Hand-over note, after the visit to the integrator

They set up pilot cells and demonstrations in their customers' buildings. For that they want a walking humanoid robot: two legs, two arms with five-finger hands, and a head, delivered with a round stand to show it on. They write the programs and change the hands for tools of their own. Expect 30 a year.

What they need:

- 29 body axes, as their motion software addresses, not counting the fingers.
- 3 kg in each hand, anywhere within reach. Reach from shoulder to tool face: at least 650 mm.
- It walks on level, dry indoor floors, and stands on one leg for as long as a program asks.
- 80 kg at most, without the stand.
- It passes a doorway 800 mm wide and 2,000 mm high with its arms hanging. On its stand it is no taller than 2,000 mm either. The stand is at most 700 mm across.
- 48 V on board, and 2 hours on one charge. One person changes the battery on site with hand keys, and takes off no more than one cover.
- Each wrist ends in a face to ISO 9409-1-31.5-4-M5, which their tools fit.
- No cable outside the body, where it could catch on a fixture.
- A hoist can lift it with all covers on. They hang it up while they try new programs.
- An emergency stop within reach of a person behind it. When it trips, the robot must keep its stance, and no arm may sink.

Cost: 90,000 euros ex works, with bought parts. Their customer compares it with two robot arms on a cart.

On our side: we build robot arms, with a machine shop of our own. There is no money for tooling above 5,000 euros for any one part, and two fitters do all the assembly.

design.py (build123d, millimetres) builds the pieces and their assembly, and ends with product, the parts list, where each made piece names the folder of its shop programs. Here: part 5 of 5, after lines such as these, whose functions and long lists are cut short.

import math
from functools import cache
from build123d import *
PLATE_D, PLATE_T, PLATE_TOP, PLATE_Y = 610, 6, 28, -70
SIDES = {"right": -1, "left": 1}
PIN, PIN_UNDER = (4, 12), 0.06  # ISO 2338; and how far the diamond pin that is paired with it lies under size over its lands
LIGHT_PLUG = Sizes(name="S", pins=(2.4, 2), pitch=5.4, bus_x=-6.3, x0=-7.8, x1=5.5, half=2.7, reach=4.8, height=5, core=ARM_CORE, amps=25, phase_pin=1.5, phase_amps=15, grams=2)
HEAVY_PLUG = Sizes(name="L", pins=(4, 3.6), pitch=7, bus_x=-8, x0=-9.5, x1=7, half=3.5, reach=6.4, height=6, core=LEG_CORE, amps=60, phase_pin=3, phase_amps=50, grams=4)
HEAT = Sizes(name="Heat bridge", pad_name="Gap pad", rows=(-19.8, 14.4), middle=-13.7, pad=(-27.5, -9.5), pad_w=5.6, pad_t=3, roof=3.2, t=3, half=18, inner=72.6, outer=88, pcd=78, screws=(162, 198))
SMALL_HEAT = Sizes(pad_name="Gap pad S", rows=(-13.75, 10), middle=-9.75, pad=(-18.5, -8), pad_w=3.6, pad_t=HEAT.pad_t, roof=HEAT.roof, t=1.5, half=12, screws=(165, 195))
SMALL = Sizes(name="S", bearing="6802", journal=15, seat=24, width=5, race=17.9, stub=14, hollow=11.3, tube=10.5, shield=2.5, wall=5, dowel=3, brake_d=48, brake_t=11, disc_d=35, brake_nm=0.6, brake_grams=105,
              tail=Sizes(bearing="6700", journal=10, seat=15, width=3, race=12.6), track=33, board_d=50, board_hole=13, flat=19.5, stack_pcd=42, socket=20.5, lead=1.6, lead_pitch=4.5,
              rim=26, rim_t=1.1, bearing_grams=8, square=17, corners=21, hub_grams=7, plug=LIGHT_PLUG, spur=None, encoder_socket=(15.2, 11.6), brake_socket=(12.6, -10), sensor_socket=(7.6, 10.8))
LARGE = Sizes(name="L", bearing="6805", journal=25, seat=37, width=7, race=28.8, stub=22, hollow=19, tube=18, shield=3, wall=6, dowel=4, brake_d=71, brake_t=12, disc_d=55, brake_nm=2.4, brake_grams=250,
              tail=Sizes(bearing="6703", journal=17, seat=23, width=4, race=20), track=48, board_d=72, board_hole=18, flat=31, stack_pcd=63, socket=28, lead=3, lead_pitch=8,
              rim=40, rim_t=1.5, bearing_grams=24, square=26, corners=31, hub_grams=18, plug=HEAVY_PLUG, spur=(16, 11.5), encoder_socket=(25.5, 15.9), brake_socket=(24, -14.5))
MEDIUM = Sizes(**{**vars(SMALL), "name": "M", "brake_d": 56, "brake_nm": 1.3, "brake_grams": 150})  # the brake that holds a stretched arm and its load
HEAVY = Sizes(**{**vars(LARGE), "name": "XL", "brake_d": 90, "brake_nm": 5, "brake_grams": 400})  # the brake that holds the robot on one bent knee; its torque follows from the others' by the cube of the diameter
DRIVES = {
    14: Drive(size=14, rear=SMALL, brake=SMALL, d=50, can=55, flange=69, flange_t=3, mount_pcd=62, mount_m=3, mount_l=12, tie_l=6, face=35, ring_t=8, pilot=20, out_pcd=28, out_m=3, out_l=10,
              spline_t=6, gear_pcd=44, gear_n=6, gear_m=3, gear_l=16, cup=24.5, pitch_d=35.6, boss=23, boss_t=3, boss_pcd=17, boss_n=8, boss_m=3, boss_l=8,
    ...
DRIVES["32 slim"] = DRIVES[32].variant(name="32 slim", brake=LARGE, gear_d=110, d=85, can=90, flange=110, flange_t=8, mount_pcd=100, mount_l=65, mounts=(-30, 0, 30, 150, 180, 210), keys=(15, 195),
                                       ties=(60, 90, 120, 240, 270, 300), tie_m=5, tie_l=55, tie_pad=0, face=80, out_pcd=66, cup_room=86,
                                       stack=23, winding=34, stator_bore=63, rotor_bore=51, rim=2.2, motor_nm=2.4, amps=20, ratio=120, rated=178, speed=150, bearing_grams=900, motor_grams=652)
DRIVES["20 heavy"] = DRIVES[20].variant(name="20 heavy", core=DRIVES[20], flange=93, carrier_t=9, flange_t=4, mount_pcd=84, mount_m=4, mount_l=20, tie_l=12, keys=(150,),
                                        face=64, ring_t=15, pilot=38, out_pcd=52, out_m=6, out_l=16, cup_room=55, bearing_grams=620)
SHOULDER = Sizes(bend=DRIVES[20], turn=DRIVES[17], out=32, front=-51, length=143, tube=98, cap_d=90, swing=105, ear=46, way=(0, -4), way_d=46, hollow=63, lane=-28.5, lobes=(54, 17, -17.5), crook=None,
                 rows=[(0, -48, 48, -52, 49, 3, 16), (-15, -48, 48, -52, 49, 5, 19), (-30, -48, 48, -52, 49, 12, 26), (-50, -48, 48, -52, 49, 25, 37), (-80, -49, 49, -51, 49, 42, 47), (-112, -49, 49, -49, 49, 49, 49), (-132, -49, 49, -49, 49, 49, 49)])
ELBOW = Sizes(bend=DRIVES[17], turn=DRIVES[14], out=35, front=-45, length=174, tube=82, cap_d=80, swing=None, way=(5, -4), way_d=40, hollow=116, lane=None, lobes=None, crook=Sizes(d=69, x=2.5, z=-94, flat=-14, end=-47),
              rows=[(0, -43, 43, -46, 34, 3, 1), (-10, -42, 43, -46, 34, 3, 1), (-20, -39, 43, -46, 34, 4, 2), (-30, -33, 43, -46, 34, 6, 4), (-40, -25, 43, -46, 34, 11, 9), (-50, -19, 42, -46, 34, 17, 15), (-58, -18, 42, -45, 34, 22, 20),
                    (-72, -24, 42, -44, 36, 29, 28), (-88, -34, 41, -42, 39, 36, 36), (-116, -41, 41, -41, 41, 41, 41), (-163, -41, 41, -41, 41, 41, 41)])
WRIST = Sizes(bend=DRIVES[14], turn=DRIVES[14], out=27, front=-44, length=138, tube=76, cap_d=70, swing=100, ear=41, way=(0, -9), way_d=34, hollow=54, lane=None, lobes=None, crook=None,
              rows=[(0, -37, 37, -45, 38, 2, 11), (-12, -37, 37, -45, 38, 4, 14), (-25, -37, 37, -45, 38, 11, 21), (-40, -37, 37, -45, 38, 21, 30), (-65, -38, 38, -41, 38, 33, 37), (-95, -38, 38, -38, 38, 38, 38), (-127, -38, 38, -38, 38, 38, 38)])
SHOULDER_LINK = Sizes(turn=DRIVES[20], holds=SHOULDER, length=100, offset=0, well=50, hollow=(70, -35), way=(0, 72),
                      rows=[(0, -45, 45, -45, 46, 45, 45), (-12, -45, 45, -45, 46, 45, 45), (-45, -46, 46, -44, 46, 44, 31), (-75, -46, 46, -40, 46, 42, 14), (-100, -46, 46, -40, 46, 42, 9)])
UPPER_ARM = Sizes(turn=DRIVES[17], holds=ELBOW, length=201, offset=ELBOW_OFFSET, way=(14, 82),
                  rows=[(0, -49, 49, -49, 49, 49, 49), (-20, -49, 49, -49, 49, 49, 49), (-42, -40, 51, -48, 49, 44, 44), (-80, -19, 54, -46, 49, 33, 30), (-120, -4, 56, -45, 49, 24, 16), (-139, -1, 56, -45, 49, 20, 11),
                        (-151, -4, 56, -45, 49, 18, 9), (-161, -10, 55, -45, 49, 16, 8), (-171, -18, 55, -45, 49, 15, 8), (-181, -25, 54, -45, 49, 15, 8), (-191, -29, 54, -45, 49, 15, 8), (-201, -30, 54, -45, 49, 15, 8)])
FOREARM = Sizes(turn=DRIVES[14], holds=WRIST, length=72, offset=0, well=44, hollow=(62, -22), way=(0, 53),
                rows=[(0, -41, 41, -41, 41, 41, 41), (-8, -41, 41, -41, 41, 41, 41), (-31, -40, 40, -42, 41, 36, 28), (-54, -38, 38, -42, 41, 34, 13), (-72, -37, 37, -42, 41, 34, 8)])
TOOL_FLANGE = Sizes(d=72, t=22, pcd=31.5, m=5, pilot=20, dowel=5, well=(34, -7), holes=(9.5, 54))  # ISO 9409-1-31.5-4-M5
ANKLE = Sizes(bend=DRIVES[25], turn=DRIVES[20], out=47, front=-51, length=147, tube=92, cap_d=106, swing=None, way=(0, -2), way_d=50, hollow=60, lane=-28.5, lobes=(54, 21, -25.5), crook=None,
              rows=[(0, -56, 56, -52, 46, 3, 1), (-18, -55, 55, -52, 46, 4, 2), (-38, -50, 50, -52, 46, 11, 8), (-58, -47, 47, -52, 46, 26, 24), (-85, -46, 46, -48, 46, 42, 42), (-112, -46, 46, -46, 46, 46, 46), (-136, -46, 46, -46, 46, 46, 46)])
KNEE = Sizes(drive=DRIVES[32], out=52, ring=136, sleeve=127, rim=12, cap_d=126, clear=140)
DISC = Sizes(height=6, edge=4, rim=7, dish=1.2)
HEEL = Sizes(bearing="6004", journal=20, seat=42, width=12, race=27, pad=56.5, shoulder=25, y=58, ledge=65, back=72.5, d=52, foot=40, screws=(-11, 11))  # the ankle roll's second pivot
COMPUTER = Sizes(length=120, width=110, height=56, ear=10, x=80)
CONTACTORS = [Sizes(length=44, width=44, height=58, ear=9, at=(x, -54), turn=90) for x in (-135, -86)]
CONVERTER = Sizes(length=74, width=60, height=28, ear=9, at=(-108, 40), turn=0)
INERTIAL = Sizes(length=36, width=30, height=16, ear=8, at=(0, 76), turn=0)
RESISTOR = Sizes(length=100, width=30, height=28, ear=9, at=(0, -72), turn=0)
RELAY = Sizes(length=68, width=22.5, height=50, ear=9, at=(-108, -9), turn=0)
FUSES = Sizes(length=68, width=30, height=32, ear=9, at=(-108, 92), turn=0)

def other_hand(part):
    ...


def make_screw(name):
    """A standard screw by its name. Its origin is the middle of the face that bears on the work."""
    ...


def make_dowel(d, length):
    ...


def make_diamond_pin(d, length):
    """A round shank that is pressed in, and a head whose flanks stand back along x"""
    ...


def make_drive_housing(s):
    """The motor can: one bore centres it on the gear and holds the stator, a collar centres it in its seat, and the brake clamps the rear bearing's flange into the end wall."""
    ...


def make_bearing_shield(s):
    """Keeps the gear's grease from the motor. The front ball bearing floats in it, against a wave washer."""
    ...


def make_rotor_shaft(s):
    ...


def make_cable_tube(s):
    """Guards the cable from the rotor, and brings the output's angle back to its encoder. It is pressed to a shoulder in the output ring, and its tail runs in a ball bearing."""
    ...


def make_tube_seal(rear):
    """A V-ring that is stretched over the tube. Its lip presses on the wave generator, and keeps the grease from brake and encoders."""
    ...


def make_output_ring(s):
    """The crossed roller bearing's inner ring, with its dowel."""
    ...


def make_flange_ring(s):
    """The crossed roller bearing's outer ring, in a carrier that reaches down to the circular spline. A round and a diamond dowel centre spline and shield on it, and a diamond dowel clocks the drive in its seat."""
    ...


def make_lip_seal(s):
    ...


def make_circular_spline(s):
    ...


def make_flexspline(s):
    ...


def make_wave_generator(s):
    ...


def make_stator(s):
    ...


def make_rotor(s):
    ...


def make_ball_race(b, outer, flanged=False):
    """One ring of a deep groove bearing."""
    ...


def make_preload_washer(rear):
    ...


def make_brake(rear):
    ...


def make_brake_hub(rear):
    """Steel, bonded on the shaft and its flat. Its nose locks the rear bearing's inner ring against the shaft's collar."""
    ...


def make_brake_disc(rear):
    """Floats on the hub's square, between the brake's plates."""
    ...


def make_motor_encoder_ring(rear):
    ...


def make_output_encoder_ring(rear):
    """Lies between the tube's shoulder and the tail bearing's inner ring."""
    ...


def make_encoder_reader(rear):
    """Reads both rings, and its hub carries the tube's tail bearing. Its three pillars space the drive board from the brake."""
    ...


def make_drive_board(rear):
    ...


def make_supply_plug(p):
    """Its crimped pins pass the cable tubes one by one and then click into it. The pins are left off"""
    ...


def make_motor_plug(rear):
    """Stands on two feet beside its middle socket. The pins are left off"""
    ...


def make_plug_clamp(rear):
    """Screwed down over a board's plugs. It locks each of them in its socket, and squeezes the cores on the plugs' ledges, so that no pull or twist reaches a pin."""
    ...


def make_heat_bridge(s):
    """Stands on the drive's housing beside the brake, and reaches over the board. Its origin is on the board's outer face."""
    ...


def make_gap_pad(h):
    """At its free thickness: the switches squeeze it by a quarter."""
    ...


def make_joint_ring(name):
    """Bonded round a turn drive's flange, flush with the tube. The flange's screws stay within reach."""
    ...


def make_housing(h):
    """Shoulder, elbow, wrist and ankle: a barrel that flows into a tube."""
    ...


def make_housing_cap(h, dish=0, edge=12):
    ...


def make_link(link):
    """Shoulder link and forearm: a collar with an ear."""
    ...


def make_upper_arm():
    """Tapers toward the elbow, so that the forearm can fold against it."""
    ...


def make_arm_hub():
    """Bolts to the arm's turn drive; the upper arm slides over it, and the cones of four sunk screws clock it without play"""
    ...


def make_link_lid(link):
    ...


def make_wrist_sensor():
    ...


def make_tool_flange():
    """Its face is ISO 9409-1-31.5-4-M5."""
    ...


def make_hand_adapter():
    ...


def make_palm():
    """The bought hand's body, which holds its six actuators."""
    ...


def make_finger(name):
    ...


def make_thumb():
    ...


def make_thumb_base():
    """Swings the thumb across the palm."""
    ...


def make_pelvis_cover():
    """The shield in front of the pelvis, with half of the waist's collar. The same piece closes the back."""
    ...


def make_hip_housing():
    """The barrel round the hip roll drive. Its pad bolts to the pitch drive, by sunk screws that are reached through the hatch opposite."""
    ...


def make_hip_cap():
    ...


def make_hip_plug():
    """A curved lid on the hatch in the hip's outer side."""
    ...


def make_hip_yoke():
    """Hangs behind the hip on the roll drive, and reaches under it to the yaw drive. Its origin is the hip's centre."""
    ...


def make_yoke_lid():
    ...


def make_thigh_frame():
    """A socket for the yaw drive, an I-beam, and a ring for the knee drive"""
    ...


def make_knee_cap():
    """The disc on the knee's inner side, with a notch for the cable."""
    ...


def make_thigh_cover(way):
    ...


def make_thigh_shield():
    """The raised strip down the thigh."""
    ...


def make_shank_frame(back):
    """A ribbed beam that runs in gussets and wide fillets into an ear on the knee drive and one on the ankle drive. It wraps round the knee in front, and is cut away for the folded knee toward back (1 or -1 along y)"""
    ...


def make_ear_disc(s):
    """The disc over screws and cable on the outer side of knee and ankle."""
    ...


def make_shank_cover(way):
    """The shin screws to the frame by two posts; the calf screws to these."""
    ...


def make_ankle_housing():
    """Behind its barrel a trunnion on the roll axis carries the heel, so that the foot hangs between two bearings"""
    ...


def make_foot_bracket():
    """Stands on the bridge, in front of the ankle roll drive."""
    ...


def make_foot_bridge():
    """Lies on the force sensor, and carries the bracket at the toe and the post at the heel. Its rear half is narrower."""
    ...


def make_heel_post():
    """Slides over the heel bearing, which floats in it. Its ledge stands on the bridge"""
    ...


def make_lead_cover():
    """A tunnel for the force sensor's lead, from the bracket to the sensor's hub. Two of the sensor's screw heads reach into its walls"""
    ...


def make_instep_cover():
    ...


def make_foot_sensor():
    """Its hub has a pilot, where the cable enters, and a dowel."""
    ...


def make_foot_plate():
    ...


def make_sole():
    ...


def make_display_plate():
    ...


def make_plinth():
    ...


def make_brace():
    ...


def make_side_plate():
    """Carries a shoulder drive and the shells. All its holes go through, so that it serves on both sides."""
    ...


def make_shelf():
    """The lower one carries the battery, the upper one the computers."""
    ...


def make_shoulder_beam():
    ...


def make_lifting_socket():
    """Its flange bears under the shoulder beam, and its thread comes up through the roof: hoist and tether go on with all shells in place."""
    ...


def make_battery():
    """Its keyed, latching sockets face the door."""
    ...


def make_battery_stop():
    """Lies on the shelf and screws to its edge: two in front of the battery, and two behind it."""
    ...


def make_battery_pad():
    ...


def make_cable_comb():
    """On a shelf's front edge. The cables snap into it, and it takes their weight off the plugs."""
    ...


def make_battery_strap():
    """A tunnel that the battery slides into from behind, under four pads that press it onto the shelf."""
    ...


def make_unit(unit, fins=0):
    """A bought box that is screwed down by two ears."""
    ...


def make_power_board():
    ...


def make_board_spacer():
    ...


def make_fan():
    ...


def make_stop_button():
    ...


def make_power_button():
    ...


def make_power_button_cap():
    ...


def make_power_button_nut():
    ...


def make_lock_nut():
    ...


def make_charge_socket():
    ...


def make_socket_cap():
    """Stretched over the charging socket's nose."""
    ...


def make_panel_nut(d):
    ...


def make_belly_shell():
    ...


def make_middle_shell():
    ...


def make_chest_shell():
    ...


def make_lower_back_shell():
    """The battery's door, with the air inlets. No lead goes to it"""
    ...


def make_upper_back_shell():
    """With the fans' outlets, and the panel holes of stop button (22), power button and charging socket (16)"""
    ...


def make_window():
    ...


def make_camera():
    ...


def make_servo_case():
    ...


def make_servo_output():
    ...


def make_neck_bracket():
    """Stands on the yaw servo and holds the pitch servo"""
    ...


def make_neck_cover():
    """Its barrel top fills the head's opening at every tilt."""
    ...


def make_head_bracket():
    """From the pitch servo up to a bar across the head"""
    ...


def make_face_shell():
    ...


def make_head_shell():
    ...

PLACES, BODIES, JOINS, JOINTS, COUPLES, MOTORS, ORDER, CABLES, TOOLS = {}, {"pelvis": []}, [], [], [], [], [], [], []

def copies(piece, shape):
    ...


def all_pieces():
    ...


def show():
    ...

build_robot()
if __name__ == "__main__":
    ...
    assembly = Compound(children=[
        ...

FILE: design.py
        *copies("Hip housing", make_hip_housing()),  # Hip housing
        *copies("Hip plug", make_hip_plug()),  # Hip plug
        *copies("Hip cap", make_hip_cap()),  # Hip cap
        *copies("Thigh frame", make_thigh_frame()),  # Thigh frame
        *copies("Hip yoke", make_hip_yoke()),  # Hip yoke
        *copies("Yoke lid", make_yoke_lid()),  # Yoke lid
        *copies("Knee cap", make_knee_cap()),  # Knee cap
        *copies("Shank frame right", make_shank_frame(SIDES["right"])),  # Shank frame right
        *copies("Ankle housing", make_ankle_housing()),  # Ankle housing
        *copies("Ankle ring", make_joint_ring("Ankle ring")),  # Ankle ring
        *copies("Ankle cap", make_housing_cap(ANKLE, DISC.dish)),  # Ankle cap
        *copies("Knee disc", make_ear_disc(KNEE.drive)),  # Knee disc
        *copies("Ankle disc", make_ear_disc(ANKLE.bend)),  # Ankle disc
        *copies("Foot plate", make_foot_plate()),  # Foot plate
        *copies("Foot force sensor", make_foot_sensor()),  # Foot force sensor
        *copies("Sole", make_sole()),  # Sole
        *copies("Foot bracket", make_foot_bracket()),  # Foot bracket
        *copies("Foot bridge", make_foot_bridge()),  # Foot bridge
        *copies("Heel post", make_heel_post()),  # Heel post
        *copies("Dowel", make_dowel(*PIN)),  # Dowel
        *copies("Diamond pin", make_diamond_pin(*PIN)),  # Diamond pin
        *copies("Lead cover", make_lead_cover()),  # Lead cover
        *copies("Instep cover", make_instep_cover()),  # Instep cover
        *copies("Thigh back cover", make_thigh_cover("+y")),  # Thigh back cover
        *copies("Thigh front cover", make_thigh_cover("-y")),  # Thigh front cover
        *copies("Thigh shield", make_thigh_shield()),  # Thigh shield
        *copies("Shin cover", make_shank_cover("-y")),  # Shin cover
        *copies("Calf cover", make_shank_cover("+y")),  # Calf cover
        *copies("Shank frame left", make_shank_frame(SIDES["left"])),  # Shank frame left
        *copies("Pelvis cover", make_pelvis_cover()),  # Pelvis cover
        *copies("Contactor", make_unit(CONTACTORS[0])),  # Contactor
        *copies("Converter", make_unit(CONVERTER, fins=5)),  # Converter
        *copies("Inertial unit", make_unit(INERTIAL)),  # Inertial unit
        *copies("Braking resistor", make_unit(RESISTOR, fins=4)),  # Braking resistor
        *copies("Safety relay", make_unit(RELAY)),  # Safety relay
        *copies("Fuse block", make_unit(FUSES)),  # Fuse block
        *copies("Board spacer", make_board_spacer()),  # Board spacer
        *copies("Power board", make_power_board()),  # Power board
        *copies("Side plate", make_side_plate()),  # Side plate
        *copies("Shelf", make_shelf()),  # Shelf
        *copies("Battery strap", make_battery_strap()),  # Battery strap
        *copies("Computer", make_unit(COMPUTER, fins=9)),  # Computer
        *copies("Shoulder beam", make_shoulder_beam()),  # Shoulder beam
        *copies("Lifting socket", make_lifting_socket()),  # Lifting socket
        *copies("Brace", make_brace()),  # Brace
        *copies("Cable comb", make_cable_comb()),  # Cable comb
        *copies("Battery stop", make_battery_stop()),  # Battery stop

        *copies("Battery pad", make_battery_pad()),  # Battery pad
        *copies("Neck servo case", make_servo_case()),  # Neck servo case
        *copies("Neck servo output", make_servo_output()),  # Neck servo output
        *copies("Neck bracket", make_neck_bracket()),  # Neck bracket
        *copies("Head bracket", make_head_bracket()),  # Head bracket
        *copies("Neck cover", make_neck_cover()),  # Neck cover
        *copies("Head shell", make_head_shell()),  # Head shell
        *copies("Face shell", make_face_shell()),  # Face shell
        *copies("Depth camera", make_camera()),  # Depth camera
        *copies("Sensor window", make_window()),  # Sensor window
        *copies("Shoulder link", make_link(SHOULDER_LINK)),  # Shoulder link
        *copies("Shoulder housing", make_housing(SHOULDER)),  # Shoulder housing
        *copies("Shoulder link lid", make_link_lid(SHOULDER_LINK)),  # Shoulder link lid
        *copies("Shoulder cap", make_housing_cap(SHOULDER)),  # Shoulder cap
        *copies("Arm ring", make_joint_ring("Arm ring")),  # Arm ring
        *copies("Arm hub", make_arm_hub()),  # Arm hub
        *copies("Upper arm right", other_hand(make_upper_arm())),  # Upper arm right
        *copies("Elbow housing right", other_hand(make_housing(ELBOW))),  # Elbow housing right
        *copies("Upper arm right lid", other_hand(make_link_lid(UPPER_ARM))),  # Upper arm right lid
        *copies("Elbow cap", make_housing_cap(ELBOW)),  # Elbow cap
        *copies("Forearm ring", make_joint_ring("Forearm ring")),  # Forearm ring
        *copies("Forearm", make_link(FOREARM)),  # Forearm
        *copies("Wrist housing", make_housing(WRIST)),  # Wrist housing
        *copies("Forearm lid", make_link_lid(FOREARM)),  # Forearm lid
        *copies("Wrist cap", make_housing_cap(WRIST)),  # Wrist cap
        *copies("Wrist ring", make_joint_ring("Wrist ring")),  # Wrist ring
        *copies("Wrist force sensor", make_wrist_sensor()),  # Wrist force sensor
        *copies("Tool flange", make_tool_flange()),  # Tool flange
        *copies("Flange dowel", make_dowel(TOOL_FLANGE.dowel, 10)),  # Flange dowel
        *copies("Hand adapter", make_hand_adapter()),  # Hand adapter
        *copies("Palm right", other_hand(make_palm())),  # Palm right
        *copies("Finger", make_finger("Finger")),  # Finger
        *copies("Long finger", make_finger("Long finger")),  # Long finger
        *copies("Short finger", make_finger("Short finger")),  # Short finger
        *copies("Thumb base", make_thumb_base()),  # Thumb base
        *copies("Thumb", make_thumb()),  # Thumb
        *copies("Upper arm left", make_upper_arm()),  # Upper arm left
        *copies("Elbow housing left", make_housing(ELBOW)),  # Elbow housing left
        *copies("Upper arm left lid", make_link_lid(UPPER_ARM)),  # Upper arm left lid
        *copies("Palm left", make_palm()),  # Palm left
        *copies("Belly shell", make_belly_shell()),  # Belly shell
        *copies("Middle shell", make_middle_shell()),  # Middle shell
        *copies("Chest shell", make_chest_shell()),  # Chest shell
        *copies("Upper back shell", make_upper_back_shell()),  # Upper back shell
        *copies("Fan", make_fan()),  # Fan
        *copies("Lock nut", make_lock_nut()),  # Lock nut
        *copies("Stop button", make_stop_button()),  # Stop button
        *copies("Stop button nut", make_panel_nut(22)),  # Stop button nut
        *copies("Lower back shell", make_lower_back_shell()),  # Lower back shell
        *copies("Battery", make_battery()),  # Battery
        *copies("Power button", make_power_button()),  # Power button
        *copies("Power button cap", make_power_button_cap()),  # Power button cap
        *copies("Power button nut", make_power_button_nut()),  # Power button nut
        *copies("Charging socket", make_charge_socket()),  # Charging socket
        *copies("Charging socket nut", make_panel_nut(16)),  # Charging socket nut
        *copies("Charging socket cap", make_socket_cap()),  # Charging socket cap
        *copies("Plinth", make_plinth()),  # Plinth
        *copies("Display plate", make_display_plate()),  # Display plate
        *copies("Ball bearing 6802 inner", make_ball_race(SMALL, outer=False)),  # Ball bearing 6802 inner
        *copies("Ball bearing 6802 outer", make_ball_race(SMALL, outer=True)),  # Ball bearing 6802 outer
        *copies("Ball bearing 6805 inner", make_ball_race(LARGE, outer=False)),  # Ball bearing 6805 inner
        *copies("Ball bearing 6805 outer", make_ball_race(LARGE, outer=True)),  # Ball bearing 6805 outer
        *copies("Flanged bearing 6802 inner", make_ball_race(SMALL, outer=False)),  # Flanged bearing 6802 inner
        *copies("Flanged bearing 6802 outer", make_ball_race(SMALL, outer=True, flanged=True)),  # Flanged bearing 6802 outer
        *copies("Flanged bearing 6805 inner", make_ball_race(LARGE, outer=False)),  # Flanged bearing 6805 inner
        *copies("Flanged bearing 6805 outer", make_ball_race(LARGE, outer=True, flanged=True)),  # Flanged bearing 6805 outer
        *copies("Brake hub L", make_brake_hub(LARGE)),  # Brake hub L
        *copies("Brake hub S", make_brake_hub(SMALL)),  # Brake hub S
        *copies("Supply plug L", make_supply_plug(HEAVY_PLUG)),  # Supply plug L
        *copies("Supply plug S", make_supply_plug(LIGHT_PLUG)),  # Supply plug S
        *copies("Motor plug L", make_motor_plug(LARGE)),  # Motor plug L
        *copies("Motor plug S", make_motor_plug(SMALL)),  # Motor plug S
        *copies("Plug clamp L", make_plug_clamp(LARGE)),  # Plug clamp L
        *copies("Plug clamp S", make_plug_clamp(SMALL)),  # Plug clamp S
        *copies("Heat bridge", make_heat_bridge(DRIVES[25])),  # Heat bridge
        *copies("Heat bridge 17", make_heat_bridge(DRIVES[17])),  # Heat bridge 17
        *copies("Heat bridge 20", make_heat_bridge(DRIVES[20])),  # Heat bridge 20
        *copies("Heat bridge 32", make_heat_bridge(DRIVES[32])),  # Heat bridge 32
        *copies("Gap pad", make_gap_pad(HEAT)),  # Gap pad
        *copies("Gap pad S", make_gap_pad(SMALL_HEAT)),  # Gap pad S
        *copies("Ball bearing 6700 inner", make_ball_race(SMALL.tail, outer=False)),  # Ball bearing 6700 inner
        *copies("Ball bearing 6700 outer", make_ball_race(SMALL.tail, outer=True)),  # Ball bearing 6700 outer
        *copies("Ball bearing 6703 inner", make_ball_race(LARGE.tail, outer=False)),  # Ball bearing 6703 inner
        *copies("Ball bearing 6703 outer", make_ball_race(LARGE.tail, outer=True)),  # Ball bearing 6703 outer
        *copies("Ball bearing 6004 inner", make_ball_race(HEEL, outer=False)),  # Ball bearing 6004 inner
        *copies("Ball bearing 6004 outer", make_ball_race(HEEL, outer=True)),  # Ball bearing 6004 outer
        *copies("Bearing shield 14", make_bearing_shield(DRIVES[14])),  # Bearing shield 14
        *copies("Bearing shield 17", make_bearing_shield(DRIVES[17])),  # Bearing shield 17
        *copies("Bearing shield 20", make_bearing_shield(DRIVES[20])),  # Bearing shield 20
        *copies("Bearing shield 25", make_bearing_shield(DRIVES[25])),  # Bearing shield 25
        *copies("Bearing shield 32", make_bearing_shield(DRIVES[32])),  # Bearing shield 32
        *copies("Bearing shield 32 slim", make_bearing_shield(DRIVES["32 slim"])),  # Bearing shield 32 slim
        *copies("Brake L", make_brake(LARGE)),  # Brake L
        *copies("Brake M", make_brake(MEDIUM)),  # Brake M
        *copies("Brake XL", make_brake(HEAVY)),  # Brake XL
        *copies("Brake S", make_brake(SMALL)),  # Brake S
        *copies("Brake disc L", make_brake_disc(LARGE)),  # Brake disc L
        *copies("Brake disc M", make_brake_disc(MEDIUM)),  # Brake disc M
        *copies("Brake disc XL", make_brake_disc(HEAVY)),  # Brake disc XL
        *copies("Brake disc S", make_brake_disc(SMALL)),  # Brake disc S
        *copies("Cable tube 14", make_cable_tube(DRIVES[14])),  # Cable tube 14
        *copies("Cable tube 17", make_cable_tube(DRIVES[17])),  # Cable tube 17
        *copies("Cable tube 20", make_cable_tube(DRIVES[20])),  # Cable tube 20
        *copies("Cable tube 25", make_cable_tube(DRIVES[25])),  # Cable tube 25
        *copies("Cable tube 32", make_cable_tube(DRIVES[32])),  # Cable tube 32
        *copies("Cable tube 32 slim", make_cable_tube(DRIVES["32 slim"])),  # Cable tube 32 slim
        *copies("Circular spline 14", make_circular_spline(DRIVES[14])),  # Circular spline 14
        *copies("Circular spline 17", make_circular_spline(DRIVES[17])),  # Circular spline 17
        *copies("Circular spline 20", make_circular_spline(DRIVES[20])),  # Circular spline 20
        *copies("Circular spline 25", make_circular_spline(DRIVES[25])),  # Circular spline 25
        *copies("Circular spline 32", make_circular_spline(DRIVES[32])),  # Circular spline 32
        *copies("Circular spline 32 slim", make_circular_spline(DRIVES["32 slim"])),  # Circular spline 32 slim
        *copies("Drive board L", make_drive_board(LARGE)),  # Drive board L
        *copies("Drive board S", make_drive_board(SMALL)),  # Drive board S
        *copies("Drive housing 14", make_drive_housing(DRIVES[14])),  # Drive housing 14
        *copies("Drive housing 17", make_drive_housing(DRIVES[17])),  # Drive housing 17
        *copies("Drive housing 20", make_drive_housing(DRIVES[20])),  # Drive housing 20
        *copies("Drive housing 20 heavy", make_drive_housing(DRIVES["20 heavy"])),  # Drive housing 20 heavy
        *copies("Drive housing 25", make_drive_housing(DRIVES[25])),  # Drive housing 25
        *copies("Drive housing 32", make_drive_housing(DRIVES[32])),  # Drive housing 32
        *copies("Drive housing 32 slim", make_drive_housing(DRIVES["32 slim"])),  # Drive housing 32 slim
        *copies("Encoder reader L", make_encoder_reader(LARGE)),  # Encoder reader L
        *copies("Encoder reader S", make_encoder_reader(SMALL)),  # Encoder reader S
        *copies("Flexspline 14", make_flexspline(DRIVES[14])),  # Flexspline 14
        *copies("Flexspline 17", make_flexspline(DRIVES[17])),  # Flexspline 17
        *copies("Flexspline 20", make_flexspline(DRIVES[20])),  # Flexspline 20
        *copies("Flexspline 25", make_flexspline(DRIVES[25])),  # Flexspline 25
        *copies("Flexspline 32", make_flexspline(DRIVES[32])),  # Flexspline 32
        *copies("Flexspline 32 slim", make_flexspline(DRIVES["32 slim"])),  # Flexspline 32 slim
        *copies("Lip seal 14", make_lip_seal(DRIVES[14])),  # Lip seal 14
        *copies("Lip seal 17", make_lip_seal(DRIVES[17])),  # Lip seal 17
        *copies("Lip seal 20", make_lip_seal(DRIVES[20])),  # Lip seal 20
        *copies("Lip seal 20 heavy", make_lip_seal(DRIVES["20 heavy"])),  # Lip seal 20 heavy
        *copies("Lip seal 25", make_lip_seal(DRIVES[25])),  # Lip seal 25
        *copies("Lip seal 32", make_lip_seal(DRIVES[32])),  # Lip seal 32
        *copies("Lip seal 32 slim", make_lip_seal(DRIVES["32 slim"])),  # Lip seal 32 slim
        *copies("Motor encoder ring L", make_motor_encoder_ring(LARGE)),  # Motor encoder ring L
        *copies("Motor encoder ring S", make_motor_encoder_ring(SMALL)),  # Motor encoder ring S
        *copies("Output bearing 14 inner", make_output_ring(DRIVES[14])),  # Output bearing 14 inner
        *copies("Output bearing 14 outer", make_flange_ring(DRIVES[14])),  # Output bearing 14 outer
        *copies("Output bearing 17 inner", make_output_ring(DRIVES[17])),  # Output bearing 17 inner
        *copies("Output bearing 17 outer", make_flange_ring(DRIVES[17])),  # Output bearing 17 outer
        *copies("Output bearing 20 inner", make_output_ring(DRIVES[20])),  # Output bearing 20 inner
        *copies("Output bearing 20 heavy inner", make_output_ring(DRIVES["20 heavy"])),  # Output bearing 20 heavy inner
        *copies("Output bearing 20 outer", make_flange_ring(DRIVES[20])),  # Output bearing 20 outer
        *copies("Output bearing 20 heavy outer", make_flange_ring(DRIVES["20 heavy"])),  # Output bearing 20 heavy outer
        *copies("Output bearing 25 inner", make_output_ring(DRIVES[25])),  # Output bearing 25 inner
        *copies("Output bearing 25 outer", make_flange_ring(DRIVES[25])),  # Output bearing 25 outer
        *copies("Output bearing 32 inner", make_output_ring(DRIVES[32])),  # Output bearing 32 inner
        *copies("Output bearing 32 slim inner", make_output_ring(DRIVES["32 slim"])),  # Output bearing 32 slim inner
        *copies("Output bearing 32 outer", make_flange_ring(DRIVES[32])),  # Output bearing 32 outer
        *copies("Output bearing 32 slim outer", make_flange_ring(DRIVES["32 slim"])),  # Output bearing 32 slim outer
        *copies("Output encoder ring L", make_output_encoder_ring(LARGE)),  # Output encoder ring L
        *copies("Output encoder ring S", make_output_encoder_ring(SMALL)),  # Output encoder ring S
        *copies("Rotor 14", make_rotor(DRIVES[14])),  # Rotor 14
        *copies("Rotor 17", make_rotor(DRIVES[17])),  # Rotor 17
        *copies("Rotor 20", make_rotor(DRIVES[20])),  # Rotor 20
        *copies("Rotor 25", make_rotor(DRIVES[25])),  # Rotor 25
        *copies("Rotor 32", make_rotor(DRIVES[32])),  # Rotor 32
        *copies("Rotor 32 slim", make_rotor(DRIVES["32 slim"])),  # Rotor 32 slim
        *copies("Rotor shaft 14", make_rotor_shaft(DRIVES[14])),  # Rotor shaft 14
        *copies("Rotor shaft 17", make_rotor_shaft(DRIVES[17])),  # Rotor shaft 17
        *copies("Rotor shaft 20", make_rotor_shaft(DRIVES[20])),  # Rotor shaft 20
        *copies("Rotor shaft 25", make_rotor_shaft(DRIVES[25])),  # Rotor shaft 25
        *copies("Rotor shaft 32", make_rotor_shaft(DRIVES[32])),  # Rotor shaft 32
        *copies("Rotor shaft 32 slim", make_rotor_shaft(DRIVES["32 slim"])),  # Rotor shaft 32 slim
        *copies("Stator 14", make_stator(DRIVES[14])),  # Stator 14
        *copies("Stator 17", make_stator(DRIVES[17])),  # Stator 17
        *copies("Stator 20", make_stator(DRIVES[20])),  # Stator 20
        *copies("Stator 25", make_stator(DRIVES[25])),  # Stator 25
        *copies("Stator 32", make_stator(DRIVES[32])),  # Stator 32
        *copies("Stator 32 slim", make_stator(DRIVES["32 slim"])),  # Stator 32 slim
        *copies("Tube seal L", make_tube_seal(LARGE)),  # Tube seal L
        *copies("Tube seal S", make_tube_seal(SMALL)),  # Tube seal S
        *copies("Wave generator 14", make_wave_generator(DRIVES[14])),  # Wave generator 14
        *copies("Wave generator 17", make_wave_generator(DRIVES[17])),  # Wave generator 17
        *copies("Wave generator 20", make_wave_generator(DRIVES[20])),  # Wave generator 20
        *copies("Wave generator 25", make_wave_generator(DRIVES[25])),  # Wave generator 25
        *copies("Wave generator 32", make_wave_generator(DRIVES[32])),  # Wave generator 32
        *copies("Wave generator 32 slim", make_wave_generator(DRIVES["32 slim"])),  # Wave generator 32 slim
        *copies("Wave washer L", make_preload_washer(LARGE)),  # Wave washer L
        *copies("Wave washer S", make_preload_washer(SMALL)),  # Wave washer S
        *copies("Screw ISO10642 M3x10", make_screw("ISO10642 M3x10")),  # Screw ISO10642 M3x10
        *copies("Screw ISO10642 M3x8", make_screw("ISO10642 M3x8")),  # Screw ISO10642 M3x8
        *copies("Screw ISO10642 M4x12", make_screw("ISO10642 M4x12")),  # Screw ISO10642 M4x12
        *copies("Screw ISO10642 M6x16", make_screw("ISO10642 M6x16")),  # Screw ISO10642 M6x16
        *copies("Screw ISO4762 M2.5x12", make_screw("ISO4762 M2.5x12")),  # Screw ISO4762 M2.5x12
        *copies("Screw ISO4762 M2.5x25", make_screw("ISO4762 M2.5x25")),  # Screw ISO4762 M2.5x25
        *copies("Screw ISO4762 M2.5x16", make_screw("ISO4762 M2.5x16")),  # Screw ISO4762 M2.5x16
        *copies("Screw ISO4762 M2.5x30", make_screw("ISO4762 M2.5x30")),  # Screw ISO4762 M2.5x30
        *copies("Screw ISO4762 M2.5x6", make_screw("ISO4762 M2.5x6")),  # Screw ISO4762 M2.5x6
        *copies("Screw ISO4762 M2.5x8", make_screw("ISO4762 M2.5x8")),  # Screw ISO4762 M2.5x8
        *copies("Screw ISO4762 M3x10", make_screw("ISO4762 M3x10")),  # Screw ISO4762 M3x10
        *copies("Screw ISO4762 M3x12", make_screw("ISO4762 M3x12")),  # Screw ISO4762 M3x12
        *copies("Screw ISO4762 M3x16", make_screw("ISO4762 M3x16")),  # Screw ISO4762 M3x16
        *copies("Screw ISO4762 M3x30", make_screw("ISO4762 M3x30")),  # Screw ISO4762 M3x30
        *copies("Screw ISO4762 M3x8", make_screw("ISO4762 M3x8")),  # Screw ISO4762 M3x8
        *copies("Screw ISO4762 M4x12", make_screw("ISO4762 M4x12")),  # Screw ISO4762 M4x12
        *copies("Screw ISO4762 M4x16", make_screw("ISO4762 M4x16")),  # Screw ISO4762 M4x16
        *copies("Screw ISO4762 M4x20", make_screw("ISO4762 M4x20")),  # Screw ISO4762 M4x20
        *copies("Screw ISO4762 M5x10", make_screw("ISO4762 M5x10")),  # Screw ISO4762 M5x10
        *copies("Screw ISO4762 M5x12", make_screw("ISO4762 M5x12")),  # Screw ISO4762 M5x12
        *copies("Screw ISO4762 M5x16", make_screw("ISO4762 M5x16")),  # Screw ISO4762 M5x16
        *copies("Screw ISO4762 M5x20", make_screw("ISO4762 M5x20")),  # Screw ISO4762 M5x20
        *copies("Screw ISO4762 M5x25", make_screw("ISO4762 M5x25")),  # Screw ISO4762 M5x25
        *copies("Screw ISO4762 M5x55", make_screw("ISO4762 M5x55")),  # Screw ISO4762 M5x55
        *copies("Screw ISO4762 M5x65", make_screw("ISO4762 M5x65")),  # Screw ISO4762 M5x65
        *copies("Screw ISO4762 M5x8", make_screw("ISO4762 M5x8")),  # Screw ISO4762 M5x8
        *copies("Screw ISO4762 M6x12", make_screw("ISO4762 M6x12")),  # Screw ISO4762 M6x12
        *copies("Screw ISO4762 M6x16", make_screw("ISO4762 M6x16")),  # Screw ISO4762 M6x16
        *copies("Screw ISO4762 M6x20", make_screw("ISO4762 M6x20")),  # Screw ISO4762 M6x20
        *copies("Screw ISO4762 M8x16", make_screw("ISO4762 M8x16")),  # Screw ISO4762 M8x16
        *copies("Screw ISO4762 M8x20", make_screw("ISO4762 M8x20")),  # Screw ISO4762 M8x20
        *copies("Screw ISO7380 M3x8", make_screw("ISO7380 M3x8")),  # Screw ISO7380 M3x8
        *copies("Screw ISO7380 M4x12", make_screw("ISO7380 M4x12")),  # Screw ISO7380 M4x12
        *copies("Screw ISO7380 M4x16", make_screw("ISO7380 M4x16")),  # Screw ISO7380 M4x16
        *copies("Screw ISO7380 M4x25", make_screw("ISO7380 M4x25")),  # Screw ISO7380 M4x25
        *copies("Screw ISO7380 M4x8", make_screw("ISO7380 M4x8")),  # Screw ISO7380 M4x8
        *copies("Screw TAPPING 2.9x9.5", make_screw("TAPPING 2.9x9.5")),  # Screw TAPPING 2.9x9.5
    ])

    product = {
        "name": "JAKA K-1 bipedal humanoid robot",
        "yearly": 30,
        "pieces": all_pieces(),
        "bodies": BODIES, "joins": JOINS, "joints": JOINTS, "couples": COUPLES, "drives": MOTORS, "tools": TOOLS,
        # Rails. The power button (blue leads) switches the battery's output. The charging socket (54.6 V, 7 A) reaches the battery's charge input through its own 7.5 A fuse.
        #   Both sit in the upper back shell, and their leads are plugged into the battery while the door is off.
        #   48 V drives: battery (80 A, main fuse) - 16 mm2 - two contactors in series - M5 terminals of the power board; black is the return. The board has a fuse and a latched outlet for each branch:
        #     each leg 40 A and braking chopper 30 A (Mini-Fit Sr) and waist 20 A (Mega-Fit) on 4 mm2; each arm 20 A on 1.5 mm2 (Mega-Fit); both neck servos 3 A on 0.25 mm2 (Micro-Fit).
        #     Hip yaw and ankle roll hang on the 15 A spurs of the knee's and the ankle pitch's board, on 1.5 mm2. The force sensors take 12 V (1 A at most) from the last board of their limb.
        #   24 V logic: battery - fuse block (7.5 A) - converter (10 A) - fuse block - each computer (3 A) and the safety relay (2 A). The computers give 12 V to the fans and 5 V to cameras and inertial unit.
        # Both contacts of the stop button (yellow) go to the safety relay. It tells the computers at once (green), which put both feet down; after 1 s each of its two outputs drops one contactor (red and black).
        #   Either one takes the supply from all 29 axes and both hands, and the springs close the brakes. If one has welded, its mirror contact (white) keeps the relay from being reset.
        # In each drive the board feeds the motor (orange: 0.75 mm2 and 12 A peak from board S, 4 mm2 and 46 A peak from board L), opens the brake (red) and reads both encoders (white).
        # Supply and bus share a keyed plug (S 25 A, L 60 A), and the motor has its own (S 15 A, L 50 A). The screwed plug clamp locks them all, and grips the cores before they twist in the cable tube.
        #   Brake, encoder and force sensor have side-entry plugs, 2.9 high. A drive whose board lies deep in its seat is plugged and clamped before it is pushed home; the slack lies in the relief round its can.
        # Six CAN buses (green) run from the left computer by the power board, and from drive to drive. Each has 120 ohm at the computer's port and at its last node.
        "cables": CABLES,
        "order": ORDER,
        "show": show(),
        "balances": True,
        "spec": {"grams": 80000 + 17700, "size": [None, None, 1800 + PLATE_TOP], "volts": 48, "run_hours": 2},
    }
